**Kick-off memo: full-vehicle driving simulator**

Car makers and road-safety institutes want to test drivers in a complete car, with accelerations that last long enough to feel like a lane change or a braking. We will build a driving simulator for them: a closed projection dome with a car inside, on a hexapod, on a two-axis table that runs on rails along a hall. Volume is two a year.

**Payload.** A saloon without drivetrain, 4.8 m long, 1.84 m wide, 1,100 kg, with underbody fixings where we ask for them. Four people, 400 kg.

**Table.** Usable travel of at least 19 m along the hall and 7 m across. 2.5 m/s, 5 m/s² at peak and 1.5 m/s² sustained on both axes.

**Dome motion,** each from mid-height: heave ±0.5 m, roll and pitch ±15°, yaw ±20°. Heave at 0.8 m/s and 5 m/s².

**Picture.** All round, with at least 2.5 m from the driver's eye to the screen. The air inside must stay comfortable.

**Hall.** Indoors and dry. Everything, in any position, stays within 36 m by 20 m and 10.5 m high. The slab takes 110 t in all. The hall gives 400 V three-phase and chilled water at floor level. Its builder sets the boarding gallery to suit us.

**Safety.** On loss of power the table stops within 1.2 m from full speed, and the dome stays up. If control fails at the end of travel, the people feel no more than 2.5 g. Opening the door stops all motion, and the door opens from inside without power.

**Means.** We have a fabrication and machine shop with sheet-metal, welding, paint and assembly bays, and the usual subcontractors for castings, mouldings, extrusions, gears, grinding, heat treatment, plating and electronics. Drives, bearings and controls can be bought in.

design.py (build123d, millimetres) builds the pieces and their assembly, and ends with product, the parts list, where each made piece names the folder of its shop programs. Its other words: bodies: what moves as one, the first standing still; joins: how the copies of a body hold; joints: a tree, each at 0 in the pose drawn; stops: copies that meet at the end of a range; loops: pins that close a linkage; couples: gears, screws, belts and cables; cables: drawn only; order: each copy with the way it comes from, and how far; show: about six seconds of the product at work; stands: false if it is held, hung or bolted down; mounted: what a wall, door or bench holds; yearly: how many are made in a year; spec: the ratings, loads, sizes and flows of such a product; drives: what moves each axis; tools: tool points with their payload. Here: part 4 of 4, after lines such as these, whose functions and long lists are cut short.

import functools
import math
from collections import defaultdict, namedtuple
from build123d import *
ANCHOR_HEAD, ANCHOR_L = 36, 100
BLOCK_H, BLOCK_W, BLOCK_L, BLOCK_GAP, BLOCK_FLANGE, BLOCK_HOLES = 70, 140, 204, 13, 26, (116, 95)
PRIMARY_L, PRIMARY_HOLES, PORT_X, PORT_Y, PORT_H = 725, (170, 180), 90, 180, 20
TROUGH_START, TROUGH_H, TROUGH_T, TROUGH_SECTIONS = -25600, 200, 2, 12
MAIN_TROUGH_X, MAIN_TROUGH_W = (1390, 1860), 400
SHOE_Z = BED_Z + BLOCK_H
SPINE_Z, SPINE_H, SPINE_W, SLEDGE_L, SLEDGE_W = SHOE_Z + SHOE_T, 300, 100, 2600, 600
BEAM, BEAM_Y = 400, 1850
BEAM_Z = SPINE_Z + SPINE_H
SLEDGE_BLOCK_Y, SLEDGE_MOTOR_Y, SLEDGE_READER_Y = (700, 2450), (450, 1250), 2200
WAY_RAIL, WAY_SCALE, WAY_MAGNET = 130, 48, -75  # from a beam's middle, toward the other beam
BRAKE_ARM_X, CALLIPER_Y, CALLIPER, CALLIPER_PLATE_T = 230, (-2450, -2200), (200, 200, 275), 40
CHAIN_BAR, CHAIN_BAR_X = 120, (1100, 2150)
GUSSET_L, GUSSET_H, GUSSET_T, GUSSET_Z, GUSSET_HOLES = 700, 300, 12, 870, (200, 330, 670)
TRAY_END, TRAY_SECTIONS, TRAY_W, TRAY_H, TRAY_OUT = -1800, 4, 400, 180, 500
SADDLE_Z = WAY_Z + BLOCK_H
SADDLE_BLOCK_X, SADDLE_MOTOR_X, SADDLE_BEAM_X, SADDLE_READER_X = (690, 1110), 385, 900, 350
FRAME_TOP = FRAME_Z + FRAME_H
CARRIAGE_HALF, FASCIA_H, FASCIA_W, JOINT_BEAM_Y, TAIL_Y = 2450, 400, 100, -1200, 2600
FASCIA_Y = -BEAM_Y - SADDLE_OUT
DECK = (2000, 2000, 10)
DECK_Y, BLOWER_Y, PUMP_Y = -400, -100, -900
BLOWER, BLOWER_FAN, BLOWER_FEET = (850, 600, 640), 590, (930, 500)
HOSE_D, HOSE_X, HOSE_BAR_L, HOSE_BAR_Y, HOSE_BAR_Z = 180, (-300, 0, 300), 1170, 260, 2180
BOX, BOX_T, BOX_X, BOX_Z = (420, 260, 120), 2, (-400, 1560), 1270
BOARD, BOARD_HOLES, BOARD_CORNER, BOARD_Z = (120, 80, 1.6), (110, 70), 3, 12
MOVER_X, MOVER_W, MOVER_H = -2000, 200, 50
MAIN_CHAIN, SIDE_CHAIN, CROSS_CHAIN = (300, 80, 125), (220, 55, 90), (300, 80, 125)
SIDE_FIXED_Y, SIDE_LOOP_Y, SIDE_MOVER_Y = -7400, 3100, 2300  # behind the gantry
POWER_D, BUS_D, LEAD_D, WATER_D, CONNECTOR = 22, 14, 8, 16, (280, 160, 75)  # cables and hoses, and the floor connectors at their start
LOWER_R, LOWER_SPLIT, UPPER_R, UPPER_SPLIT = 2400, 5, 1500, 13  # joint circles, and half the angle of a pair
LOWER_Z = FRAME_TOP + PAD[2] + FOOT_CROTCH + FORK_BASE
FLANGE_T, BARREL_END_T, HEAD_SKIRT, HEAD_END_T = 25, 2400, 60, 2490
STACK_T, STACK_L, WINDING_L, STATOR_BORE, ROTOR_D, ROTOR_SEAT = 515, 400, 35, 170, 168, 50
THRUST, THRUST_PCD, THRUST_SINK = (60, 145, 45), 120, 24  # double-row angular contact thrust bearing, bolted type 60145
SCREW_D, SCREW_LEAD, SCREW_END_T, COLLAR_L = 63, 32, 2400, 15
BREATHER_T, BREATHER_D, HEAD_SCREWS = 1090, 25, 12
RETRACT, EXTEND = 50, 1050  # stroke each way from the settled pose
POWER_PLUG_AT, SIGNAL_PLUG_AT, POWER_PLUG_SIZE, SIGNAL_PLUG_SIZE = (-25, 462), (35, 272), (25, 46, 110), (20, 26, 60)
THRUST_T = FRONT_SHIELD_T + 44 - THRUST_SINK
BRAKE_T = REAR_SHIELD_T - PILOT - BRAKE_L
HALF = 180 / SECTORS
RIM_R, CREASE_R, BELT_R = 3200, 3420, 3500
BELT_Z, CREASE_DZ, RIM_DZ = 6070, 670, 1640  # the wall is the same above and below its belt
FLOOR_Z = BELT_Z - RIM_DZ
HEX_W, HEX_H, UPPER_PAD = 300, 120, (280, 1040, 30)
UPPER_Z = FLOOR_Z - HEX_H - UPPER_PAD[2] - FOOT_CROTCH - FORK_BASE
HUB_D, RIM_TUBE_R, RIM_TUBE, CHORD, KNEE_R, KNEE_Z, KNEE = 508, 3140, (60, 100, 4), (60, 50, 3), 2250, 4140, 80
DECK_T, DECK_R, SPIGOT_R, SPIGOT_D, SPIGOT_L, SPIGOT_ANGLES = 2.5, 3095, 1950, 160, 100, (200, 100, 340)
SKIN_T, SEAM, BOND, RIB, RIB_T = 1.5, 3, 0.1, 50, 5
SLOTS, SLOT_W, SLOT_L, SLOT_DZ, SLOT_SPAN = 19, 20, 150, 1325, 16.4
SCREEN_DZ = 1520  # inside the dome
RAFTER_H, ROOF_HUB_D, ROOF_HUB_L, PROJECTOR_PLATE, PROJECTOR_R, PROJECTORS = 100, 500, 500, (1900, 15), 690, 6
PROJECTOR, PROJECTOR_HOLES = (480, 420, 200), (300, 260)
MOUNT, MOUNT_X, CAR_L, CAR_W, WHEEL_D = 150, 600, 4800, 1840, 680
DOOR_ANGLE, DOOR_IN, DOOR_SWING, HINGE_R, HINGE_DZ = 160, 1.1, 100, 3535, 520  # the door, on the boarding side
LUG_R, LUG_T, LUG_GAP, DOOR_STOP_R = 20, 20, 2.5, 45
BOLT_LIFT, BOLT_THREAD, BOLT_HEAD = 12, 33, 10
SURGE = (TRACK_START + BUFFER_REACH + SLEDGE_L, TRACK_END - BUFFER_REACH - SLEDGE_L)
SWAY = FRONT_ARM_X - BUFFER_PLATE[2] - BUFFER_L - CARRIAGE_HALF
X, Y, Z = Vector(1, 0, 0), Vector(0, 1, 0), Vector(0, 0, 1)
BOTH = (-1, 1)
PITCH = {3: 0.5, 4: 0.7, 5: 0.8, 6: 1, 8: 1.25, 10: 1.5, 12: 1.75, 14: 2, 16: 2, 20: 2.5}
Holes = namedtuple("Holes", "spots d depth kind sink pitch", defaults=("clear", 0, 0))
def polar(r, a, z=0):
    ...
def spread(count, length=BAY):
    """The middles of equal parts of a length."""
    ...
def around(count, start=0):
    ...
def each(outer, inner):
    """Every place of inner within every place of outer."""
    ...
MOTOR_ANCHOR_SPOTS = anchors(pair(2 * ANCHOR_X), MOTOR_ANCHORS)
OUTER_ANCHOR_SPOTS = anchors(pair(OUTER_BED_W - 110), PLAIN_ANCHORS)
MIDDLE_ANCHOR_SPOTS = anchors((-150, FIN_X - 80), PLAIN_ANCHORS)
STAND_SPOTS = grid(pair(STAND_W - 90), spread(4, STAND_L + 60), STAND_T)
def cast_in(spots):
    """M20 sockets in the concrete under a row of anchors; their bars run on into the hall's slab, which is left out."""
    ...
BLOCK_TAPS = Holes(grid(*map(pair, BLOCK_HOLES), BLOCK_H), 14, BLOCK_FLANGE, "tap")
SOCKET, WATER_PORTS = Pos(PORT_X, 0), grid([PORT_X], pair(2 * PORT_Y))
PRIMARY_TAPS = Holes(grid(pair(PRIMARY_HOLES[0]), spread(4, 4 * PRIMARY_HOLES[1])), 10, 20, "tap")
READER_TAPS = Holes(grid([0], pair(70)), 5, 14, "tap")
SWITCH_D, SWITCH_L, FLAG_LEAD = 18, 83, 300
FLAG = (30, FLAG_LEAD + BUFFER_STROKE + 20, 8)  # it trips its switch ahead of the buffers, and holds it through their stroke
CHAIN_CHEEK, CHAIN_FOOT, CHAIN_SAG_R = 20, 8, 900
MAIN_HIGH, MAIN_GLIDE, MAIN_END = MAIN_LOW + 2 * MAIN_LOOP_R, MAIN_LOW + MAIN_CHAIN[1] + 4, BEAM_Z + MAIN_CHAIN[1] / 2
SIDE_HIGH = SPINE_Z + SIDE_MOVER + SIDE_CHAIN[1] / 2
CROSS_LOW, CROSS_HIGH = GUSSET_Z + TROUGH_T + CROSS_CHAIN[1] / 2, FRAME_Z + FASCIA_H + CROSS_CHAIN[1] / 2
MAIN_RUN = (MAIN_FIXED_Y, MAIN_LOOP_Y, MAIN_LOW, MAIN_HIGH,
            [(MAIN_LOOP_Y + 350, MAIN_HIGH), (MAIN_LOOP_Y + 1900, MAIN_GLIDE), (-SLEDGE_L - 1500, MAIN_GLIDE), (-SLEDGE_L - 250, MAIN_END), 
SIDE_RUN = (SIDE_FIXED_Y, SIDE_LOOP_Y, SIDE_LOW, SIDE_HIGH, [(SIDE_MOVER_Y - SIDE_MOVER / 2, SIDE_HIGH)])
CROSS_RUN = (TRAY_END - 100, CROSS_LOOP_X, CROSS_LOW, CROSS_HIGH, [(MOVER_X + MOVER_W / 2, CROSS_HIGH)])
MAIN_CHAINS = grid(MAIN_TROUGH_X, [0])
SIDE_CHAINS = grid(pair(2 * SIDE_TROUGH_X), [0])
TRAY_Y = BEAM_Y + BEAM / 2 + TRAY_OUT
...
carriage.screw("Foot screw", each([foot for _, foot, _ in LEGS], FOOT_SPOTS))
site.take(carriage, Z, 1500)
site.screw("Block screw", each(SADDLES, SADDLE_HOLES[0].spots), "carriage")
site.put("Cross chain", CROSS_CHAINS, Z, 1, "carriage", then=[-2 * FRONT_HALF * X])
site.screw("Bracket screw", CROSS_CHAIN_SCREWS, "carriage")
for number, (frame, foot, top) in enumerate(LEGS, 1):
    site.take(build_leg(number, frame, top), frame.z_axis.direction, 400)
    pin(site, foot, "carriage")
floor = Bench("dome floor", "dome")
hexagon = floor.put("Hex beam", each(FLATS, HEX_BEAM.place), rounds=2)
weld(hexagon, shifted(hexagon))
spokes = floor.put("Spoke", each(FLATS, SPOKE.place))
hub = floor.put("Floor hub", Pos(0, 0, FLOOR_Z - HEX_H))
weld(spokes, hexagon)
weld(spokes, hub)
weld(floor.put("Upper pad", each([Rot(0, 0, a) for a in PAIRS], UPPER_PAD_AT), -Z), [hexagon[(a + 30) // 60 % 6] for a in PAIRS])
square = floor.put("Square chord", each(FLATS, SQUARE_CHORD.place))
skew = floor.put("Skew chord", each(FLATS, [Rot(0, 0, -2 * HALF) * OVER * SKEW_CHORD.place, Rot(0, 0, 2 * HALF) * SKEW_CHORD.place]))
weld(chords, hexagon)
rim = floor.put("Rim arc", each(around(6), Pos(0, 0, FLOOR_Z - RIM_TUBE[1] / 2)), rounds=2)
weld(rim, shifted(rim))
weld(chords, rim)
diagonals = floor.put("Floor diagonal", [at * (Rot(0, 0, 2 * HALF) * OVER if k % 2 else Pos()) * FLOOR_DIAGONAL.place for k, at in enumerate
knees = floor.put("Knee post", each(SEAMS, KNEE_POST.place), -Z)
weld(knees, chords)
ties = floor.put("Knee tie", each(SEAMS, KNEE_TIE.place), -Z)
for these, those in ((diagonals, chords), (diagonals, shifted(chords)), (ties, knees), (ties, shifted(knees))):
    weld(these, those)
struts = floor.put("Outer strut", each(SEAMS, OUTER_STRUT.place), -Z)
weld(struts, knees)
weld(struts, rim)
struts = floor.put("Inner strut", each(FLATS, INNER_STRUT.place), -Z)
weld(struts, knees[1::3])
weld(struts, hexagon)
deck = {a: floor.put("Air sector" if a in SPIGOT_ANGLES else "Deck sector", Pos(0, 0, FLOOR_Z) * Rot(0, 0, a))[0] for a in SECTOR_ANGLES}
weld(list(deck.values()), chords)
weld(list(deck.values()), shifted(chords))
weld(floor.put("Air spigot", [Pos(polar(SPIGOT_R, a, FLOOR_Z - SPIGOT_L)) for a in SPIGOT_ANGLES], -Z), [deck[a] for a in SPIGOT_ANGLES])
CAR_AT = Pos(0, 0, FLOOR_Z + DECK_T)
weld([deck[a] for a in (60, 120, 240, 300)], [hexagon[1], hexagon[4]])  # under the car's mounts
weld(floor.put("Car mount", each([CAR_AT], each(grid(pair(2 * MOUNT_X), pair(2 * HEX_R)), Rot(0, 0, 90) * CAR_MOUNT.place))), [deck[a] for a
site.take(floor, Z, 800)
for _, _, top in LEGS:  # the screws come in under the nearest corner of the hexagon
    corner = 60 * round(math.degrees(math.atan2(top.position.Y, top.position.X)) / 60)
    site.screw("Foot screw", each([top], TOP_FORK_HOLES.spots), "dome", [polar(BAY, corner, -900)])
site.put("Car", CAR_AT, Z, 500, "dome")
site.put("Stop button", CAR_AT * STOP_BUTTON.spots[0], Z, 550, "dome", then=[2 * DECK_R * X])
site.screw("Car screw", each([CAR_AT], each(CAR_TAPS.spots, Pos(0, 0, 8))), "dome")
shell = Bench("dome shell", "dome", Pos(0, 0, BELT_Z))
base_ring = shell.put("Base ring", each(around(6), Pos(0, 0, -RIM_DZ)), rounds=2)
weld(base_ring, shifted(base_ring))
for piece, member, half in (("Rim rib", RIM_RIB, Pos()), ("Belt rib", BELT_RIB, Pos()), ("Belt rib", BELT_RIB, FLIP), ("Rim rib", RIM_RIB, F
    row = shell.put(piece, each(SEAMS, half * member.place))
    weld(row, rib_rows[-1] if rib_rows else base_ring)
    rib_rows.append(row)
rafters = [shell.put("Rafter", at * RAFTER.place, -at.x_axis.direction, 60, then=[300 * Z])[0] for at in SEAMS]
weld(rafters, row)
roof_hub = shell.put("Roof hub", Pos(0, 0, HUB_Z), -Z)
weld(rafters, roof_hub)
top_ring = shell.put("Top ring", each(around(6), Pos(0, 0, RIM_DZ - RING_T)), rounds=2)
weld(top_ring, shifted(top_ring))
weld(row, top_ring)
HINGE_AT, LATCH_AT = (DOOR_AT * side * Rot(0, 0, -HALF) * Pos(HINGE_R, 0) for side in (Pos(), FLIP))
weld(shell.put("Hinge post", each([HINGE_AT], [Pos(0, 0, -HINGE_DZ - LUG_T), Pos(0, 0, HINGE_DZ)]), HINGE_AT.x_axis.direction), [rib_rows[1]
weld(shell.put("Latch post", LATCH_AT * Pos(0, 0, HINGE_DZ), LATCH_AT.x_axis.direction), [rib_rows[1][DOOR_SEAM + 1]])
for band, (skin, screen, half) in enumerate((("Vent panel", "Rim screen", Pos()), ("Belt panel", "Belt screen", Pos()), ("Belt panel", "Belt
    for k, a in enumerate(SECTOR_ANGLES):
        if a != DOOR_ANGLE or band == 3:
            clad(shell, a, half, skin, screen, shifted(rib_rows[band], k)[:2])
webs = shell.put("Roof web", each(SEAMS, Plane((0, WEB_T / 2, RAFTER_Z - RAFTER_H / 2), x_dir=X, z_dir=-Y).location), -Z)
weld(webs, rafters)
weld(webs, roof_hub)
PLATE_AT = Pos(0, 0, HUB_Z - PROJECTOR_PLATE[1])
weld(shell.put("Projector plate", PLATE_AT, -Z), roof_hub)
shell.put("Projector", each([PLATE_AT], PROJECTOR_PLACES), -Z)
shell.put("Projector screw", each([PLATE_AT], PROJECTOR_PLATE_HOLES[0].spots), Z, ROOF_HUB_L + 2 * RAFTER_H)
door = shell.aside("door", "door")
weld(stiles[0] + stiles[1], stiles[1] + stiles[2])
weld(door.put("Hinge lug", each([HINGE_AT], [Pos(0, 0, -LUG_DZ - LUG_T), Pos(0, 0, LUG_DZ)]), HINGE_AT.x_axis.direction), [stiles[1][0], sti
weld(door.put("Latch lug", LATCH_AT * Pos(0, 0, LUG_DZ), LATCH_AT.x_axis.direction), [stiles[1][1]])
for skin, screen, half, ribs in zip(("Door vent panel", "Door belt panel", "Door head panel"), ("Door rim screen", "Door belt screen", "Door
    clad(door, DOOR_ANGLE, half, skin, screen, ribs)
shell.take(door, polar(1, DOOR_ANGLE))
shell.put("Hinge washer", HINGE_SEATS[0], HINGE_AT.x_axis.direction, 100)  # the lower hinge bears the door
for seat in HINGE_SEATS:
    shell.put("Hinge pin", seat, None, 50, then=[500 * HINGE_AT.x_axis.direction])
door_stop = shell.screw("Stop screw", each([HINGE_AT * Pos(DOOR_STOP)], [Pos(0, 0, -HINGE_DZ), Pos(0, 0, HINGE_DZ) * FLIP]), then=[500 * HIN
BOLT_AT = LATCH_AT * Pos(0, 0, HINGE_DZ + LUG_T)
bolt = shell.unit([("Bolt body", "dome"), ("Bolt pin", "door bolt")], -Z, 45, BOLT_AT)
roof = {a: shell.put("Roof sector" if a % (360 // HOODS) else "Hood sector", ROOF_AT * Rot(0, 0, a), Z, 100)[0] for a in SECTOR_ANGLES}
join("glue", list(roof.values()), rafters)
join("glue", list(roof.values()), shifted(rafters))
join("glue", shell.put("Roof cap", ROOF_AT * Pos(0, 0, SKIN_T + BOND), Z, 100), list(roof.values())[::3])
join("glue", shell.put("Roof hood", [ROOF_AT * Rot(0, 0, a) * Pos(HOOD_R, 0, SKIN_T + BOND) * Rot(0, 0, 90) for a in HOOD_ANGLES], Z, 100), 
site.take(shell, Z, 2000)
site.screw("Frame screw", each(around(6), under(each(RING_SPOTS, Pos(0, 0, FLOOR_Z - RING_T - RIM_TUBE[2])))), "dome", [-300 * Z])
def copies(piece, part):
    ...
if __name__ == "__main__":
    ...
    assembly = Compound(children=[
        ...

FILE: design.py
        *copies("Projector", make_projector()),  # Projector
        *copies("Projector screw", make_screw("Projector screw")),  # Projector screw
        *copies("Door stile", make_door_stile()),  # Door stile
        *copies("Hinge lug", make_hinge_lug()),  # Hinge lug
        *copies("Latch lug", make_latch_lug()),  # Latch lug
        *copies("Door rim screen", make_door_rim_screen()),  # Door rim screen
        *copies("Door vent panel", make_door_vent_panel()),  # Door vent panel
        *copies("Door belt screen", make_door_belt_screen()),  # Door belt screen
        *copies("Door belt panel", make_door_belt_panel()),  # Door belt panel
        *copies("Door head panel", make_door_head_panel()),  # Door head panel
        *copies("Hinge washer", make_hinge_washer()),  # Hinge washer
        *copies("Hinge pin", make_hinge_pin()),  # Hinge pin
        *copies("Stop screw", make_screw("Stop screw")),  # Stop screw
        *copies("Bolt body", make_bolt_body()),  # Bolt body
        *copies("Bolt pin", make_bolt_pin()),  # Bolt pin
        *copies("Roof sector", make_roof_sector()),  # Roof sector
        *copies("Hood sector", make_hood_sector()),  # Hood sector
        *copies("Roof cap", make_roof_cap()),  # Roof cap
        *copies("Roof hood", make_roof_hood()),  # Roof hood
    ])

# ================================================================ the product
S355, DX51, AL, AL_SHEET = "structural steel S355", "galvanised steel DX51D", "aluminium 6061-T6", "aluminium 5052-H32"
BLACK, WHITE, BED_GREY = "#1c1d20 paint", "#eeefec paint", "#3c3d44 paint"


def made(material, finish, *names):
    return {name: {"folder": name.lower().replace(" ", "_"), "material": material, "finish": finish} for name in names}


def threads(*patterns):
    return [{"male": False, "d": h.d, "pitch": h.pitch or PITCH[h.d], "from": tuple(s.position), "to": tuple((s * Pos(0, 0, -h.depth)).position)} for h in patterns for s in h.spots]


def thread(male, d, pitch, start, end):
    return {"male": male, "d": d, "pitch": pitch, "from": [0, 0, start], "to": [0, 0, end]}


def bought(name, material, finish, kg, tapped=()):
    return {"bought": name, "material": material, "finish": finish, "grams": round(1000 * kg), **({"threads": tapped} if tapped else {})}


def concrete(name, kg, spots):
    return bought(f"precast concrete {name} with cast-in M20 sockets", "concrete", "#e4e4de paint", kg, threads(cast_in(spots)))


LINEAR_MOTOR, BALL_SCREW = "iron-core linear motor, 200 mm, 400 V, 5.5 kN rated, 17.7 kN peak, water cooled", f"ball screw and nut {SCREW_D} x {SCREW_LEAD}, ground, with lubricator, end machined to order, 150 kN"
LEG_MOTOR, LEG_BRAKE = "frameless servo motor 250 x 400, 400 V, 220 N m rated, 500 N m peak, 1800 rpm", "spring-applied holding brake 450 N m, 24 V 70 W, bore 40"
THRUST_BEARING, BALL_BEARING = "double-row angular contact thrust ball bearing 60145, 60 x 145 x 45, bolted", "deep groove ball bearing 6209-2RS, 45 x 85 x 19"
ENCODER, BUFFER, AIR_UNIT = "multi-turn absolute kit encoder, bore 25", "hydraulic buffer, 230 mm stroke, 60 kJ", "air and water cooling unit with guarded fan, 400 V 2.2 kW"
DOOR_BOLT = "spring index plunger M20x1.5, pin 12, travel 12, with lock nut, position contact 24 V and Bowden release"
pieces = {
    **made(S355, BED_GREY, "Motor bed", "Outer bed", "Middle bed", "Stand foot", "Stand post"),
    **made(S355, "#6c6d72 steel", "Brake fin"),
    **made(S355, "zinc steel", "Limit flag"),
    **made(DX51, "zinc steel", "Main trough", "Side trough", "Duct cover", "Trough clip", "Chain tray", "Glide rail"),
    **made(DX51, "#55585c steel", "Cable tray"),
    **made(S355, BLACK, "Front beam", "Rear beam", "Cross beam", "Brace", "Spine", "Brake arm", "Pedestal", "Truck rib", "Front post", "Rear post", "Front arm", "Rear arm", "Chain beam", "Chain arm",
           "Chain stay", "Side arm", "Beam cap", "Spine cap", "Arm cap", "Truck plate", "Sledge plate", "Way plate", "Calliper plate", "Keel", "Gusset", "Buffer plate", "Post pad"),
    **made(S355, BLACK, "Fascia", "Stub", "Joint beam", "Runner", "Tail beam", "Flank", "Front striker", "Rear striker", "Front mover", "Rear mover", "Fascia cap", "Joint beam cap", "Striker cap",
           "Saddle", "Saddle rib", "Lower pad", "Carriage deck", "Hose post", "Hose bar"),
    **made("copper", "copper", "Earth bar"),
    **made(S355, BLACK, "Leg fork", "Foot fork", "Top fork", "Cross block", "End plate", "Rear shield", "Front shield", "Barrel flange"),
    **made("bearing steel 100Cr6", "blackened steel", "Trunnion"),
    **made("aluminium 6063-T6", BLACK, "Stator case", "Brake case"),
    **made(AL, "aluminium", "Piston"),
    **made("steel C45", "steel", "Rod flange"),
    **made("steel C45", "chrome", "Rod"),
    **made("phosphor bronze", "bronze", "Guide bush", "Steady bush", "Thrust washer"),
    **made(S355, WHITE, "Barrel"),
    **made(AL, WHITE, "Barrel head"),
    **made(AL_SHEET, BLACK, "Plug cover"),
    **made(AL_SHEET, WHITE, "Cover plate"),
    **made(S355, BLACK, "Hex beam", "Spoke", "Floor hub", "Upper pad", "Square chord", "Skew chord", "Rim arc", "Floor diagonal", "Knee post", "Knee tie", "Outer strut", "Inner strut", "Deck sector",
           "Air sector", "Air spigot", "Car mount"),
    **made(AL, WHITE, "Base ring", "Top ring", "Rim rib", "Belt rib", "Rafter", "Roof web", "Roof hub", "Projector plate", "Door stile", "Hinge post", "Latch post", "Hinge lug", "Latch lug"),
    **made(AL_SHEET, WHITE, "Vent panel", "Belt panel", "Door vent panel", "Door belt panel", "Door head panel", "Roof sector", "Hood sector", "Roof cap", "Roof hood"),
    **made(AL_SHEET, "#77797c paint", "Rim screen", "Belt screen", "Door rim screen", "Door belt screen"),
    **made("FR4", "green", "Brake board"),
    **{name: {"bought": f"{standard} M{d}x{length}"} for name, (standard, d, length) in SCREWS.items()},
    "Anchor screw": bought(f"countersunk socket screw DIN7991 M20x{ANCHOR_L}", "bolt steel 23MnB4", "zinc steel", 0.26, [thread(True, 20, 2.5, -8, -ANCHOR_L)]),
    "Panel screw": {"bought": "ISO7380 M5x10", "finish": "stainless steel"},
    "Tie rod": {"bought": f"ROD M16x{TIE_L}"},
    "Tie nut": {"bought": "ISO7040 M16"},
    "Motor plinth": concrete("plinth 1140 x 110 x 4000", 1140, MOTOR_ANCHOR_SPOTS),
    "Outer plinth": concrete("plinth 870 x 110 x 4000", 855, OUTER_ANCHOR_SPOTS),
    "Middle plinth": concrete("plinth 1160 x 110 x 4000", 1160, MIDDLE_ANCHOR_SPOTS),
    "Stand plinth": concrete("block 660 x 110 x 600", 95, STAND_SPOTS),
    "Rail": bought("profile rail 55, 4000 long, ground for butting", "bearing steel", "ground steel", 60),
    "Guide block": bought("guide block for profile rail 55, long flanged, caged, 140 kN", "bearing steel", "ground steel", 6, threads(BLOCK_TAPS)),
    "Rail brake": bought("spring-applied brake block for profile rail 55, 20 kN, electro-hydraulic release 24 V", "steel", "yellow paint", 11, threads(BLOCK_TAPS)),
    "Magnet way": bought(LINEAR_MOTOR, "steel with neodymium magnets under a stainless cover", "stainless steel", 110),
    "Primary": bought(LINEAR_MOTOR, "laminated steel and copper, potted", "#2b2b2e plastic", 51, threads(PRIMARY_TAPS)),
    "Scale tape": bought("absolute magnetic scale tape, 10 wide, self-adhesive", "stainless steel", "stainless steel", 0.25),
    "Scale reader": bought("absolute magnetic scale reader, 24 V", "aluminium", "aluminium", 0.25, threads(READER_TAPS)),
    "Limit switch": bought("inductive safety switch M18x1, 24 V", "brass", "nickel", 0.09, [thread(True, SWITCH_D, 1, FLAG[2] + 4 - BLOCK_H, FLAG[2] + 4 - BLOCK_H + SWITCH_L)]),
    "Calliper": bought("spring-applied fin brake calliper, 60 kN, electro-hydraulic release 24 V", "cast steel", "#e0c21a paint", 65, threads(CALLIPER_TAPS)),
    "Buffer body": bought(BUFFER, "steel", BLACK, 24),
    "Buffer rod": bought(BUFFER, "steel", "chrome", 5),
    "Main chain": bought("cable chain 300 x 80, pitch 125, R 300, with end brackets", "PA6-GF30", "#202024 plastic", 80),
    "Side chain": bought("cable chain 220 x 55, pitch 90, R 160, with end brackets", "PA6-GF30", "#202024 plastic", 38),
    "Cross chain": bought("cable chain 300 x 80, pitch 125, R 295, with end brackets", "PA6-GF30", "#202024 plastic", 28),
    "Junction box": bought("sheet steel enclosure 420 x 260 x 120, IP54", "steel DC01", BLACK, 4.4, threads(BOX_LID_TAPS, BOX_BOARD_TAPS, BOX_RAIL_TAPS, Holes(BOX_GLANDS, GLAND_D, GLAND_BOSS, pitch=1.5))),
    "Junction lid": bought("lid for sheet steel enclosure 420 x 260", "steel DC01", BLACK, 1.7),
    "Gland": bought("cable gland M40x1.5, cable 19 to 28 mm", "brass", "nickel", 0.16, [thread(True, GLAND_D, 1.5, 0, -10)]),
    "Terminal row": bought("12 feed-through terminals 16 mm2, 76 A, and 18 three-tier terminals 1.5 mm2, on top-hat rail", "PA6", "grey plastic", 0.6),
    "Blower case": bought(AIR_UNIT, "galvanised steel", "#c4cbce paint", 95),
    "Blower fan": bought(AIR_UNIT, "steel", BLACK, 30),
    "Pump": bought("upright cooling water pump, 400 V 1.1 kW", "cast iron", "#23308c paint", 28),
    "Needle bearing": bought("full-complement needle bush 50 x 58 x 25", "bearing steel 100Cr6", "bright steel", 0.09),
    "Breather": bought("sintered bronze breather M25x1.5", "brass", "bronze", 0.08, [thread(True, BREATHER_D, 1.5, 0, -6)]),
    "Ball screw": bought(BALL_SCREW, "bearing steel", "bright steel", 43.5, [thread(True, THRUST[0], 2, THRUST_T - 30, THRUST_T), thread(True, ROTOR_SEAT, 1.5, STACK_T - 25, STACK_T)]),
    "Ball nut": bought(BALL_SCREW, "bearing steel", "grey steel", 5.5),
    "Lock nut": bought("precision lock nut M60x2", "steel", "blackened steel", 0.7, [thread(False, THRUST[0], 2, THRUST_T - LOCK_NUT[2], THRUST_T)]),
    "Rotor nut": bought("precision lock nut M50x1.5", "steel", "blackened steel", 0.4, [thread(False, ROTOR_SEAT, 1.5, STACK_T - ROTOR_NUT[2], STACK_T)]),
    "Rotor key": bought("parallel key DIN6885 A 14 x 9 x 100", "steel C45", "bright steel", 0.1),
    "Brake key": bought("parallel key DIN6885 A 12 x 8 x 70", "steel C45", "bright steel", 0.05),
    "Stator": bought(LEG_MOTOR, "laminated steel and copper, potted", "copper", 78),
    "Rotor": bought(LEG_MOTOR, "steel with neodymium magnets", "nickel", 42),
    "Thrust outer ring": bought(THRUST_BEARING, "bearing steel 100Cr6", "ground steel", 3),
    "Thrust inner ring": bought(THRUST_BEARING, "bearing steel 100Cr6", "ground steel", 1.3),
    "Tail outer ring": bought(BALL_BEARING, "bearing steel 100Cr6", "ground steel", 0.24),
    "Tail inner ring": bought(BALL_BEARING, "bearing steel 100Cr6", "ground steel", 0.18),
    "Brake body": bought(LEG_BRAKE, "steel", "zinc steel", 26, threads(ENCODER_TAPS)),
    "Brake disc": bought(LEG_BRAKE, "steel hub, aluminium disc with linings", "black", 2.2),
    "Encoder body": bought(ENCODER, "aluminium", "aluminium", 0.25),
    "Encoder hub": bought(ENCODER, "steel", "steel", 0.15),
    "Guide band": bought("piston guide band 260 x 250 x 40", "phenolic laminate", "brown plastic", 0.22),
    "Wiper": bought("metal-cased rod wiper 110 x 135 x 10", "rubber NBR", "black rubber", 0.1),
    "Lower cushion": bought("polyurethane buffer ring 236 x 172 x 106, 90 Shore A", "TPU", "#c98a2b rubber", 2.6),
    "Upper cushion": bought("polyurethane buffer ring 244 x 186 x 115, 90 Shore A", "TPU", "#c98a2b rubber", 2.7),
    "Power plug": bought("angled power socket M40 with keyed plug, 630 V 75 A", "zinc", "nickel", 0.6, [thread(True, 25, 1.5, 0, -9)]),
    "Signal plug": bought("angled signal socket M23 with keyed plug, 17 pins", "zinc", "nickel", 0.2, [thread(True, 20, 1.5, 0, -9)]),
    "Projector": bought("laser projector for simulators, 230 V 450 W", "PC-ABS", "#26272a plastic", 22, threads(PROJECTOR_TAPS)),
    "Car": bought("saloon car without drivetrain, with steering and pedal loaders", "steel", "#b8bcc2 paint", 1100, threads(CAR_TAPS, STOP_BUTTON)),
    "Stop button": bought("emergency stop button, 22 mm, two break contacts, 24 V", "PA6", "red plastic", 0.06, [thread(True, STOP_BUTTON.d, 1.5, 0, -40)]),
    "Floor connector": bought("heavy-duty connector housing with keyed inserts, 690 V 100 A, and water couplings", "aluminium", "#8d9296 paint", 6),
    "Hinge washer": {"bought": "ISO7089 M12"},
    "Hinge pin": bought("shoulder screw 12 x 25, M10, 12.9", "alloy steel 42CrMo4", "blackened steel", 0.05, [thread(True, 10, 1.5, 0, -16)]),
    "Bolt body": bought(DOOR_BOLT, "stainless steel 303", "stainless steel", 0.12, [thread(True, 20, 1.5, 0, -LUG_T)]),
    "Bolt pin": bought(DOOR_BOLT, "stainless steel 303", "black plastic", 0.07),
}

joints = [{"name": "surge", "type": "slide", "on": "floor", "moves": "gantry", "at": [0, -BEAM_Y, SHOE_Z], "axis": Y, "range": SURGE},
          {"name": "sway", "type": "slide", "on": "gantry", "moves": "carriage", "at": [0, WAY_RAIL - BEAM_Y, SADDLE_Z], "axis": X, "range": [-SWAY, SWAY]}]
# Eight primaries drive the surge and six the sway, each over whichever magnet way lies under it; "by" names one pair
drives = [{"joint": "surge", "by": [floor_magnets[5], surge_motors[1]], "rated": 8 * 5500, "peak": 8 * 17700, "speed": 3000, "brake": True},
          {"joint": "sway", "by": [cross_magnets[1], sway_motors[0]], "rated": 6 * 5500, "peak": 6 * 17700, "speed": 3000, "brake": True}]
stops = [{"joint": "surge", "at": SURGE[0], "between": [spine_caps[0], surge_rods[0]]}, {"joint": "surge", "at": SURGE[1], "between": [spine_caps[1], surge_rods[2]]},
         {"joint": "sway", "at": -SWAY, "between": [striker_caps[0], sway_rods[0]]}, {"joint": "sway", "at": SWAY, "between": [striker_caps[1], sway_rods[1]]}]
loops, couples = [], []
LEG_RATED, LEG_PEAK = (2 * math.pi * 0.9 * torque // SCREW_LEAD * 1000 for torque in (220, 500))  # N, at 90% efficiency
for number, (frame, foot, top) in enumerate(LEGS, 1):
    name, across, square_to, along = f"leg {number}", frame.x_axis.direction, frame.y_axis.direction, frame.z_axis.direction
    joints += [{"name": f"{name} lower tilt", "type": "hinge", "on": "carriage", "moves": f"{name} lower cross", "at": foot.position, "axis": across},
               {"name": f"{name} lower lean", "type": "hinge", "on": f"{name} lower cross", "moves": f"{name} barrel", "at": foot.position, "axis": square_to},
               {"name": name, "type": "turn-slide", "on": f"{name} barrel", "moves": f"{name} rod", "at": (frame * Pos(0, 0, BARREL_END_T)).position, "axis": along, "range": [-RETRACT, EXTEND]},
               {"name": f"{name} motor", "type": "hinge", "on": f"{name} barrel", "moves": f"{name} screw", "at": (frame * Pos(0, 0, THRUST_T)).position, "axis": along},
               {"name": f"{name} upper lean", "type": "hinge", "on": f"{name} rod", "moves": f"{name} upper cross", "at": top.position, "axis": lean_axis(frame, top)}]
    if number == 1:
        joints.append({"name": f"{name} upper tilt", "type": "hinge", "on": f"{name} upper cross", "moves": "dome", "at": top.position, "axis": top.x_axis.direction})
    else:
        loops += [{"between": [f"{name} upper cross", "dome"], "at": (top * ear).position, "axis": top.x_axis.direction} for ear in EARS]  # one for each trunnion
    # The rod's few degrees of turn also move the nut, which the controller allows for
    couples.append({"follows": f"{name} motor", "drive": f"{name}.slide", "ratio": -360 / SCREW_LEAD, "between": [f"Ball screw-{number}", f"Ball nut-{number}"], "unit": True})
    drives.append({"joint": f"{name}.slide", "by": [f"Stator-{number}", f"Rotor-{number}"], "rated": LEG_RATED, "peak": LEG_PEAK, "speed": 1800 * SCREW_LEAD / 60, "brake": True})
    # The drives are safely limited to 0.3 m/s in the last 100 mm; if that trips, the cushions stop the leg from full speed.
    stops += [{"joint": f"{name}.slide", "at": -RETRACT, "between": [f"Piston-{number}", f"Lower cushion-{number}"]},
              {"joint": f"{name}.slide", "at": EXTEND, "between": [f"Piston-{number}", f"Upper cushion-{number}"]}]
joints += [{"name": "door", "type": "hinge", "on": "dome", "moves": "door", "at": (shell.frame * HINGE_AT).position, "axis": -Z, "range": [0, DOOR_SWING], "after": {"door bolt": BOLT_LIFT}, "holds_by": [bolt[1], "Latch lug-1"]},
           {"name": "door bolt", "type": "slide", "on": "dome", "moves": "door bolt", "at": (shell.frame * BOLT_AT).position, "axis": -Z, "range": [0, BOLT_LIFT], "holds_by": bolt}]
stops.append({"joint": "door", "at": DOOR_SWING, "between": ["Hinge lug-1", door_stop[0]]})


def pose(surge, sway, heave, roll=0, pitch=0, yaw=0):
    """The eight axes for a place of the table and an attitude of the dome."""
    dome = Pos(0, 0, UPPER_Z + heave) * Rot(pitch, roll, yaw) * Pos(0, 0, -UPPER_Z)
    return {"surge": surge, "sway": sway, **{f"leg {n}.slide": round(((dome * top).position - foot.position).length - LEG_L) for n, (_, foot, top) in enumerate(LEGS, 1)}}


# ---------------------------------------------------------------- cables
ORANGE, GREEN, DARK, EARTH, RED = "#f26a1b rubber", "#3f9b4b rubber", "black rubber", "#9db82c rubber", "#c8281e rubber"
cables = []


def on(body, *points, at=Pos(), r=0):
    """Corners of a cable's way on that body; r: their bend radius, if it is more than the cable needs."""
    return [(body, (at * Pos(Vector(p))).position, r) for p in points]


def cable(d, finish, corners):
    """Straight runs with a round bend at each corner."""
    runs = [b[1] - a[1] for a, b in zip(corners, corners[1:])]
    through = [(*corners[0][:2], runs[0])]
    for (body, p, r), before, after in zip(corners[1:], runs, runs[1:]):
        u, v = before.normalized(), after.normalized()
        turn = math.radians(u.get_angle(v))
        cut = min(max(r, 4 * d) * math.tan(turn / 2), 0.499 * before.length, 0.499 * after.length)
        if turn < 0.01:
            through.append((body, p, u))
        elif turn < 0.6:
            through += [(body, p - u * cut, u), (body, p + v * cut, v)]
        else:
            through += [(body, p - u * cut, u), (body, p + (v - u).normalized() * cut * math.tan(turn / 4), u + v), (body, p + v * cut, v)]
    through.append((*corners[-1][:2], runs[-1]))
    cables.append({"d": d, "finish": finish, "through": [[body, [round(c, 1) for c in p], [round(c, 3) for c in way.normalized()]] for body, p, way in through]})


def in_chain(body, at, run, lane):
    fixed, loop, low, high, over = run
    r = (high - low) / 2
    far = loop + math.copysign(r, loop - fixed)
    return on(body, (lane, fixed, low), (lane, far, low), (lane, far, high), at=at, r=r) + on(body, *[(lane, *p) for p in over], at=at, r=CHAIN_SAG_R)


def to_gantry(connector, chain_at, run, lane):
    """From a floor connector along its trough and through its chain."""
    x, way, lying = chain_at.position.X + lane, math.copysign(1, run[1] - run[0]), TROUGH_T + POWER_D / 2 + 1
    plug_at = (connector * Pos(way * lane, 40, run[2])).position
    y = plug_at.Y + 150 * connector.y_axis.direction.Y
    return on("floor", plug_at, (x, y, run[2]), (x, y + 350 * way, lying), (x, run[0] - way * (SURGE[1] + 100), lying)) + in_chain("gantry", chain_at, run, lane)


def to_carriage(s, lane):
    """s = -1: by the left main chain and the front beam; s = 1: by the right one, under both beams to the rear."""
    k, tray_z = s > 0, GUSSET_Z + 18
    x, rise_y, tray_y, chain_y = MAIN_TROUGH_X[k] + lane, s * (LADDER_Y + 150), s * LADDER_Y - 0.78 * lane, s * TRAY_Y - lane
    if k:
        low = [(x, -SLEDGE_L + 220, MAIN_END), (x, -BEAM_FACE - 120, BEAM_Z - 45), (x, -BEAM_BACK + 200, BEAM_Z - 45), (x + 80, BEAM_BACK, BEAM_Z - 45), (x + 80, rise_y, BEAM_Z - 45), (x + 80, rise_y, tray_z + 80)]
    else:  # slanting up between two gussets, in two layers
        rise_y += POWER_D / 2 * (-1) ** LANES.index(lane)
        low = [(x, rise_y, MAIN_END), (x - 780, rise_y, tray_z + 80)]
    x = low[-1][0]
    tray = [(x - 220, tray_y, tray_z + 80), (x - 560, tray_y, tray_z), (TRAY_END + 200, tray_y, tray_z), (TRAY_END + 60, chain_y, CROSS_LOW), (TRAY_END, chain_y, CROSS_LOW)]
    return to_gantry(CONNECTORS[k], MAIN_CHAINS[k], MAIN_RUN, lane) + on("gantry", *low, *tray) + in_chain("carriage", CROSS_CHAINS[k], CROSS_RUN, lane)


def in_box(box, side, row, off=(0, 0)):
    """From the terminals out through the gland in that row, at the box's left or right end."""
    y, z = BOX_GLANDS[row].position.Y + off[0], BOX[2] / 2 + off[1]
    start = TERMINALS_AT.position.X + 35 * side
    return on("carriage", (start, y, z - 8), (start + 30 * side, y, z), (side * (BOX[0] / 2 + 60), y, z), at=box)


def leg_plug(number, plug_at, size):
    """From the slack loop at the leg's foot, under the cover, to that plug."""
    (x, t), y = plug_at, PLUG_Y + size[1] / 2 + PLUG_RISE
    return on(f"leg {number} barrel", (x, 330, 20), (x, y, 130), (x, y, t - size[2]), at=LEGS[number - 1][0])


# Supply: the cabinets (left out) feed the four floor connectors from 400 V three-phase, fused at 1000 A, through a 600 V DC link with braking resistors.
# Each output has its own fuse or breaker there. Peaks last 3 s at most. Each motor cable is 4 x 16 mm2, screened, 76 A; its fourth core earths the motor.
#   600 V drives, 180 A peak -> 6 leg motors (70 A rated, 160 A peak), one cable each, by the front chains and the junction boxes
#   600 V drives, 120 A peak -> 8 surge primaries (35 A rated, 112 A peak), one cable each, by the side chains
#   600 V drives, 250 A peak -> 3 pairs of sway primaries, each pair in parallel (70 A rated, 224 A peak), one cable a pair, by the rear chains
#   400 V, 16 A contactors   -> cooling unit 2.2 kW, pump 1.1 kW, one cable each, by the rear chains
#   230 V, 32 A, with RCD    -> the car's distributor, and from it the loaders and 6 projectors of 450 W, with their video fibres
#   24 V, 60 A, with battery -> 2 bus cables to the junction boxes; each brake board (15 A fuse) switches 3 leg brakes of 2.9 A; the leg encoders share those cables
#                            -> fin callipers, rail brakes, scale readers and limit switches, on safe outputs and inputs of the cabinets
#   Earth, 16 mm2            -> gantry and carriage by the right main chain; from the carriage's earth bars to both boxes and to the dome's floor
#   Stop circuit, 24 V, two channels: stop button in the car, door bolt, limit switches and the hall's gates. It brakes, drops every brake and cuts the drives' torque.
# Water: the hall's chiller feeds each sledge's four primaries in series, by its side chain; on the carriage the pump drives a closed loop through six primaries and the cooling unit.
# Air: cooling unit, three hoses, deck spigots, dome, six roof hoods. The hoses' clamps and the cables' ties and strain relief combs are left out
LANES, LYING, TRAY_Z, OVER_Z = spread(8, 240), FRAME_TOP + DECK[2] + POWER_D / 2 + 2, FASCIA_TOP + 18, FASCIA_TOP + 130
FASCIA_MID, DROP_Y = FASCIA_Y + FASCIA_W / 2, FASCIA_Y - 85

for k, lane in enumerate(LANES):
    box, row = BOXES[k < 4], 3 - k % 4
    inward, tray_y = in_box(box, -1, row)[::-1], FASCIA_MID - 0.78 * lane
    x, z = inward[0][1].X - 100 - 32 * (3 - row), inward[0][1].Z
    tray = [(MOVER_X + 220, -TRAY_Y - lane, CROSS_HIGH), (MOVER_X + 400, tray_y, CROSS_HIGH), (MOVER_X + 650, tray_y, TRAY_Z), (x - 330, tray_y, TRAY_Z), (x - 200, tray_y, TRAY_Z + 70), (x, DROP_Y, TRAY_Z + 70), (x, DROP_Y, z)]
    cable(POWER_D if row < 3 else BUS_D, ORANGE, to_carriage(-1, lane) + on("carriage", *tray) + inward)
for box, side, numbers in zip(BOXES, BOTH, ((1, 2, 6), (4, 3, 5))):
    for row, number in enumerate(numbers):
        for d, finish, outward, plug_end, shift in ((POWER_D, ORANGE, in_box(box, 1, row), leg_plug(number, POWER_PLUG_AT, POWER_PLUG_SIZE), 30 * row),
                                                    (LEAD_D, GREEN, in_box(box, 1, 3, tuple(polar(5.5, 120 * row))), leg_plug(number, SIGNAL_PLUG_AT, SIGNAL_PLUG_SIZE), 85 + 10 * row)):
            x, z, foot = outward[-1][1].X + 200 - shift, outward[-1][1].Z, polar(LOWER_R + 330, PAIRS[(number - 1) // 2] + (shift - 50) / 50)
            if row < 2:
                y = FASCIA_MID + 50 - shift
                way = [(x + 200 * side, y, OVER_Z), (x + 400 * side, y, TRAY_Z + 30), (side * (2300 - shift), y, TRAY_Z + 30), (side * (2300 - shift), JOINT_FACE - 350, LYING)]
            else:
                lane = side * (SADDLE_BEAM_X - 130 + shift)
                way = [(x, FASCIA_BACK + 150, OVER_Z), (lane, JOINT_FACE - 100, LYING), (lane, LOWER_R - 250, LYING), (lane - side * 350, LOWER_R + 290, LYING)]
            cable(d, finish, outward + on("carriage", (x, DROP_Y, z), (x, DROP_Y, OVER_Z), *way, (foot.X, foot.Y, LYING), (foot.X, foot.Y, LOWER_Z + 130)) + plug_end)
    for row in range(3):  # brake leads, from the board to the terminals
        cable(3, DARK, on("carriage", (BOARD_AT.position.X + 50, 22 * row - 22, BOARD_Z + 8), (TERMINALS_AT.position.X - 35, 22 * row - 22, BOARD_Z + 8), at=box))
    for s, y in zip(BOTH, (-12, 22)):  # the board's release signals, and its supply
        x, z = BOARD_AT.position.X - BOARD[0] / 2, BOARD_Z + 8
        cable(4, DARK, on("carriage", (TERMINALS_AT.position.X - 35, s * 55, z), (x - 30, s * 55, z), (x - 30, y, z), (x + 2, y, z), at=box))
for number, (frame, _, _) in enumerate(LEGS, 1):  # inside each motor: winding, brake and encoder leads
    (x, t), (u, w) = POWER_PLUG_AT, SIGNAL_PLUG_AT
    cable(12, ORANGE, on(f"leg {number} barrel", (x, PLUG_Y - 9, t), (x, 100, t), (x, 100, STACK_T - WINDING_L), at=frame))
    cable(4, DARK, on(f"leg {number} barrel", (u, PLUG_Y - 9, w + 3), (u, 75, w + 3), (u, 75, BRAKE_T), at=frame))
    cable(5, GREEN, on(f"leg {number} barrel", (u, PLUG_Y - 9, w - 3), (u, 60, w - 3), (20, 34.6, w - 3), at=frame))


def dive(at, shift=0, rise=110, top=0):
    """Down through a shoe plate's hole onto the unit under it."""
    return [(at * Pos(0, shift, top + rise)).position, (at * Pos(0, shift, top)).position]


def water_links(body, ports):
    """Short hoses from each primary's outlet to the next one's inlet."""
    for a, b in zip(ports[1::2], ports[2::2]):
        cable(WATER_D, DARK, on(body, *dive(a, top=PORT_H)[::-1], *dive(b, top=PORT_H)))


SWITCH_TOP = FLAG[2] + 4 - BLOCK_H + SWITCH_L + 18
DOME_XS, HANG_Y = (-20, 0, 20), -700
AIR_LEADS = [[(-HOSE_X[2], BLOWER_Y + 450, LYING), (-HOSE_X[2], BLOWER_Y + 450, LYING + 150), (-HOSE_X[2], BLOWER_Y + BLOWER[1] / 2, LYING + 150)],
             [(-260, PUMP_AT.position.Y, LYING), (-260, PUMP_AT.position.Y, LYING + 310), (-135, PUMP_AT.position.Y, LYING + 310)]]
for k, lane in enumerate(LANES):
    x = -SADDLE_BEAM_X - 200 + 0.8 * lane
    start = to_carriage(1, lane) + on("carriage", (x, TRAY_Y - lane, CROSS_HIGH), (x, BEAM_Y + 300, CROSS_HIGH))
    if k < 3:  # sway motors
        first, second = sorted(each([SADDLES[k]], each(SADDLE_MOTORS, SOCKET)), key=lambda at: at.position.X)
        way = [(x, 0, CROSS_HIGH), (x, JOINT_FACE - 100, CROSS_HIGH)] if k < 2 else []
        cable(POWER_D, ORANGE, start + on("carriage", *way, *dive(first, 12, CROSS_HIGH - SADDLE_Z - PORT_H, PORT_H)))
        cable(POWER_D, ORANGE, on("carriage", *dive(first, -12, 190, PORT_H)[::-1], *dive(second, 0, 190, PORT_H)))
    elif k < 5:  # air unit and pump
        end = AIR_LEADS[k - 3]
        cable(BUS_D, ORANGE, start + on("carriage", (x, end[0][1] + 300, CROSS_HIGH), (x + 200, end[0][1], LYING), *end))
    else:  # the dome's supply, its video fibres, and its stop circuit; the metre that lies on the deck lifts with the dome
        u = DOME_XS[k - 5]
        hang = [(x, HANG_Y + 300, CROSS_HIGH), (x + 200, HANG_Y + u, CROSS_HIGH), (u, HANG_Y + u, CROSS_HIGH), (u, HANG_Y + u, 2500), (u, HANG_Y - 150, 3000)]
        cable(POWER_D if k == 5 else BUS_D, DARK, start + on("carriage", *hang, r=300) + on("dome", (u, HANG_Y, 3600), (u, 0, 3900), (u, 0, CAR_AT.position.Z + MOUNT), r=300))
SENSED = [dive(SADDLES[k] * spot, shift, top=top) for k, spot, shift, top in (
    (0, SADDLE_BRAKE[0], 0, 0), (1, SADDLE_BRAKE[0], 0, 0), (1, SADDLE_READER[0], 0, 0), (1, SADDLE_SWITCH[0], 0, SWITCH_TOP), (2, SADDLE_BRAKE[0], 0, 0), (2, SADDLE_READER[0], 0, 0), (2, SADDLE_SWITCH[0], 0, SWITCH_TOP))]
for k, (above, unit_top) in enumerate(SENSED):  # rail brakes, scale readers and limit switches of the carriage, from the right junction box
    outward = in_box(BOXES[1], -1, 3, tuple(polar(9.5, 50 * k)))
    x = outward[-1][1].X - 30 - 6 * k
    past_blower = [(560 + 6 * k, JOINT_FACE - 100, LYING), (560 + 6 * k, BEAM_BACK - 200, LYING)] if above.Y > 0 else []
    way = [(x, FASCIA_BACK + 100, OVER_Z), (x, FASCIA_BACK + 200, LYING), *past_blower, (above.X, above.Y, LYING)]
    cable(4.5, DARK, outward + on("carriage", (x, DROP_Y, outward[-1][1].Z), (x, DROP_Y, OVER_Z), *way, unit_top))
for s, track_x, motors, chain_at, connector in zip(BOTH, MOTOR_XS, SURGE_MOTORS, SIDE_CHAINS, CONNECTORS[2:]):
    sledge = Pos(track_x, 0, SHOE_Z)
    ports = sorted(each(motors, WATER_PORTS), key=lambda at: at.position.Y)
    water_links("gantry", ports)
    ends = [dive(at, rise=SIDE_HIGH - SHOE_Z - PORT_H, top=PORT_H) for at in (ports[0], *each(motors, SOCKET), ports[-1])]
    ends += [dive(sledge * SLEDGE_READER[0], rise=BEAM_Z + 15 - SHOE_Z), dive(sledge * SLEDGE_SWITCH[0], rise=BEAM_Z + 15 - SHOE_Z - SWITCH_TOP, top=SWITCH_TOP)]
    kinds = [(WATER_D, DARK), *[(POWER_D, ORANGE)] * 4, (WATER_D, DARK), *[(LEAD_D, ORANGE)] * 2]
    for k, (lane, end, kind) in enumerate(zip(spread(8, 180), ends, kinds)):
        x, y, along_x = chain_at.position.X - s * lane, SIDE_MOVER_Y - 360 + 28 * k, track_x + s * (316 - 26 * k)
        way = [(along_x, y, SIDE_HIGH), (along_x, end[0].Y + 200, SIDE_HIGH)] if k < 6 else [(track_x + s * 400, SLEDGE_READER_Y, SIDE_HIGH), (track_x + s * 400, SLEDGE_READER_Y, end[0].Z)]
        cable(*kind, to_gantry(connector, chain_at, SIDE_RUN, -s * lane) + on("gantry", (x, y, SIDE_HIGH), *way, *end))
WATER_Z, WATER_Y, WATER_X = LYING + 25, JOINT_FACE - 220, HOSE_X[2] + 240
saddle_ports = [sorted(each([at], each(SADDLE_MOTORS, WATER_PORTS)), key=lambda port: port.position.X) for at in SADDLES]
(left_in, left_out), (right_in, right_out), (rear_out, rear_in) = [[dive(port, rise=WATER_Z - SADDLE_Z - PORT_H, top=PORT_H) for port in ports[::3]] for ports in saddle_ports]
pump_in, pump_out, cooler_out, cooler_in = [dive(at, rise=85, top=30) for at in each([PUMP_AT], PUMP_PORTS) + each([BLOWER_AT], COOLER_PORTS)]
for ports in saddle_ports:
    water_links("carriage", ports)
for start, way, end in ((pump_out, [(-HOSE_X[2], WATER_Y, WATER_Z), (left_in[0].X, WATER_Y, WATER_Z)], left_in), (left_out, [], right_in),
                        (right_out, [(right_out[0].X, WATER_Y, WATER_Z), (WATER_X + 120, WATER_Y, WATER_Z), (WATER_X + 120, BEAM_BACK, WATER_Z)], rear_in),
                        (rear_out, [(rear_out[0].X, HOSE_BAR_Y + 300, WATER_Z), (WATER_X, HOSE_BAR_Y + 300, WATER_Z)], cooler_in), (cooler_out, [(WATER_X, PUMP_Y, pump_in[0].Z)], pump_in)):
    cable(WATER_D, DARK, on("carriage", *start[::-1], *way, *end))
EARTH_LANE = MAIN_CHAIN[0] / 2 - CHAIN_CHEEK - 10
cable(LEAD_D, EARTH, to_gantry(CONNECTORS[1], MAIN_CHAINS[1], MAIN_RUN, -EARTH_LANE)  # each ends in a lug on the bare frame
      + on("gantry", (MAIN_TROUGH_X[1] - EARTH_LANE, CHAIN_BAR - SLEDGE_L + 60, MAIN_END), (CHAIN_BAR_X[1] - 200, -BEAM_FACE - 100, MAIN_END), (CHAIN_BAR_X[1] - 200, -BEAM_FACE, MAIN_END)))
cable(LEAD_D, EARTH, to_carriage(1, EARTH_LANE - 1) + on("carriage", (MOVER_X + 300, TRAY_Y - EARTH_LANE, CROSS_HIGH), (MOVER_X + 300, TRAY_Y - EARTH_LANE, FASCIA_TOP)))
for box, earth_bar in zip(BOXES, EARTH_BARS):
    inward, stud = in_box(box, -1, 3, (0, 10.5))[::-1], earth_bar * EARTH_BAR_HOLES[1].spots[-2]
    cable(5, EARTH, on("carriage", (0, 0, 0), (0, 0, BOX[2] / 2 + 4.5), at=stud) + inward)
stud = (EARTH_BARS[1] * EARTH_BAR_HOLES[1].spots[0]).position
cable(LEAD_D, EARTH, on("carriage", stud, stud - 40 * Y, (stud.X, stud.Y - 40, FASCIA_TOP - 50), (stud.X, FASCIA_Y - 130, FASCIA_TOP + 30), (stud.X, FASCIA_Y - 130, OVER_Z), (stud.X, FASCIA_BACK + 100, OVER_Z),
                        (stud.X, JOINT_FACE, LYING), (stud.X, HANG_Y, LYING), (45, HANG_Y, LYING), (45, HANG_Y, 2500), (45, HANG_Y - 150, 3000))
      + on("dome", (45, HANG_Y, 3600), (45, -HUB_D / 2 + 4, 3900), (0, -HUB_D / 2 + 4, FLOOR_Z - HEX_H)))
POT_X, POT_Z = CALLIPER_X + CALLIPER[0] / 2 + 40, BEAM_Z + 90 - CALLIPER[2]
for lane, y in zip((-123, 123), CALLIPER_Y):
    way = [(MAIN_TROUGH_X[0] + lane, -SLEDGE_L + 150, MAIN_END), (MAIN_TROUGH_X[0] + lane, -SLEDGE_L + 150, MAIN_END + 60), (POT_X + 120, y, MAIN_END + 60), (POT_X + 120, y, POT_Z), (POT_X, y, POT_Z)]
    cable(LEAD_D, DARK, to_gantry(CONNECTORS[0], MAIN_CHAINS[0], MAIN_RUN, lane) + on("gantry", *way))
for x, sag, angle in zip(HOSE_X, (-500, 170, 560), SPIGOT_ANGLES):  # concertina air hoses, 5 m long when drawn out
    top = BLOWER_AT.position.Z + BLOWER[2] + 80
    cable(HOSE_D, "#c9ccd0 aluminium", on("carriage", (x, BLOWER_Y, top), (x, BLOWER_Y, top + 180), (sag, BLOWER_Y + 100, top + 520))
          + on("dome", (0.9 * sag, BLOWER_Y + 100, 3870), polar(SPIGOT_R, angle, 3980), polar(SPIGOT_R, angle, FLOOR_Z - SPIGOT_L)))
WALL_WAY = [(p.X, 0, p.Z) for p in wall_line(RIB_DEPTH, SCREEN_DZ + 50)]
WALL_WAY += [(x, 0, -z) for x, _, z in WALL_WAY[1::-1]]
for at in around(PROJECTORS, 26 - HALF):  # from the car's distributor over the deck, up inside the wall and under the roof to each projector
    deck_z, plate_z = DECK_T + 10 - RIM_DZ, PLATE_AT.position.Z
    way = [(400, 0, deck_z + MOUNT - 10), (400, 0, deck_z), (DECK_R - 150, 0, deck_z), *WALL_WAY, (PROJECTOR_R, 0, SCREEN_DZ + 50), (PROJECTOR_R, 0, plate_z - PROJECTOR[2] / 2)]
    cable(BUS_D, DARK, on("dome", *way, at=shell.frame * at) + on("dome", (PROJECTOR_R - 90, PROJECTOR[1] / 2, plate_z - PROJECTOR[2] / 2), at=shell.frame * at * Rot(0, 0, -26)))
cable(5, DARK, on("dome", (-11, 0, 18), (-45, 0, 18), at=shell.frame * BOLT_AT)
      + on("dome", *[(p.X + 6, 0, p.Z) for p in SKIN[1::-1]], (RIM_R, 0, -RIM_DZ - HEX_H), at=shell.frame * Rot(0, 0, DOOR_ANGLE + HALF))
      + on("dome", (KNEE_R, 0, FLOOR_Z - HEX_H - 10), (100, 0, FLOOR_Z - HEX_H - 10), (100, 0, FLOOR_Z + DECK_T + MOUNT), at=Rot(0, 0, 180)))
RELEASE_AT = shell.frame * Rot(0, 0, DOOR_ANGLE + 2 * HALF - SLOT_SPAN / 2)  # in through the nearest vent slot, under the screen, and up to hand height
cable(5, RED, on("dome", (0, 0, 55), (0, 0, 180), at=shell.frame * BOLT_AT)
      + on("dome", (wall_line(-12)[1].X - 40, 0, -CREASE_DZ - 180), *[wall_line(depth, dz)[0] for depth, dz in ((-20, SLOT_DZ), (RIB_DEPTH, SLOT_DZ), (RIB_DEPTH, SCREEN_DZ + 30), (RIB + 30, SCREEN_DZ + 30), (RIB + 30, CREASE_DZ + 50))], at=RELEASE_AT))

product = {
    "name": "Hexapod driving simulator on an X-Y table",
    "yearly": 2,
    "pieces": pieces,
    "bodies": {**bodies, "floor": []},
    "joins": joins,
    "joints": joints,
    "loops": loops,
    "couples": couples,
    "stops": stops,
    "drives": drives,
    "tools": [{"on": "Car-1", "at": [0, 0, FLOOR_Z + 700], "payload_kg": 400}],  # four people; with dome and car the legs carry 5 t
    "cables": cables,
    "order": site.steps,
    "stands": False,
    "mounted": mounted,
    "show": [{"move": pose(0, 0, 620), "seconds": 0.9}, {"move": pose(-2000, 0, 620, pitch=-20), "seconds": 1.5}, {"move": pose(-4000, 2000, 620, roll=-20), "seconds": 1.5},
             {"move": pose(-4000, 0, 620, yaw=20), "seconds": 1.5}, {"move": pose(-2000, -2000, 620, roll=20), "seconds": 1.5}, {"move": pose(0, 0, 620, pitch=20), "seconds": 1.5},
             {"move": pose(0, 0, 0), "seconds": 1.5}],
    "spec": {"grams": 95e6, "volts": 400},
}
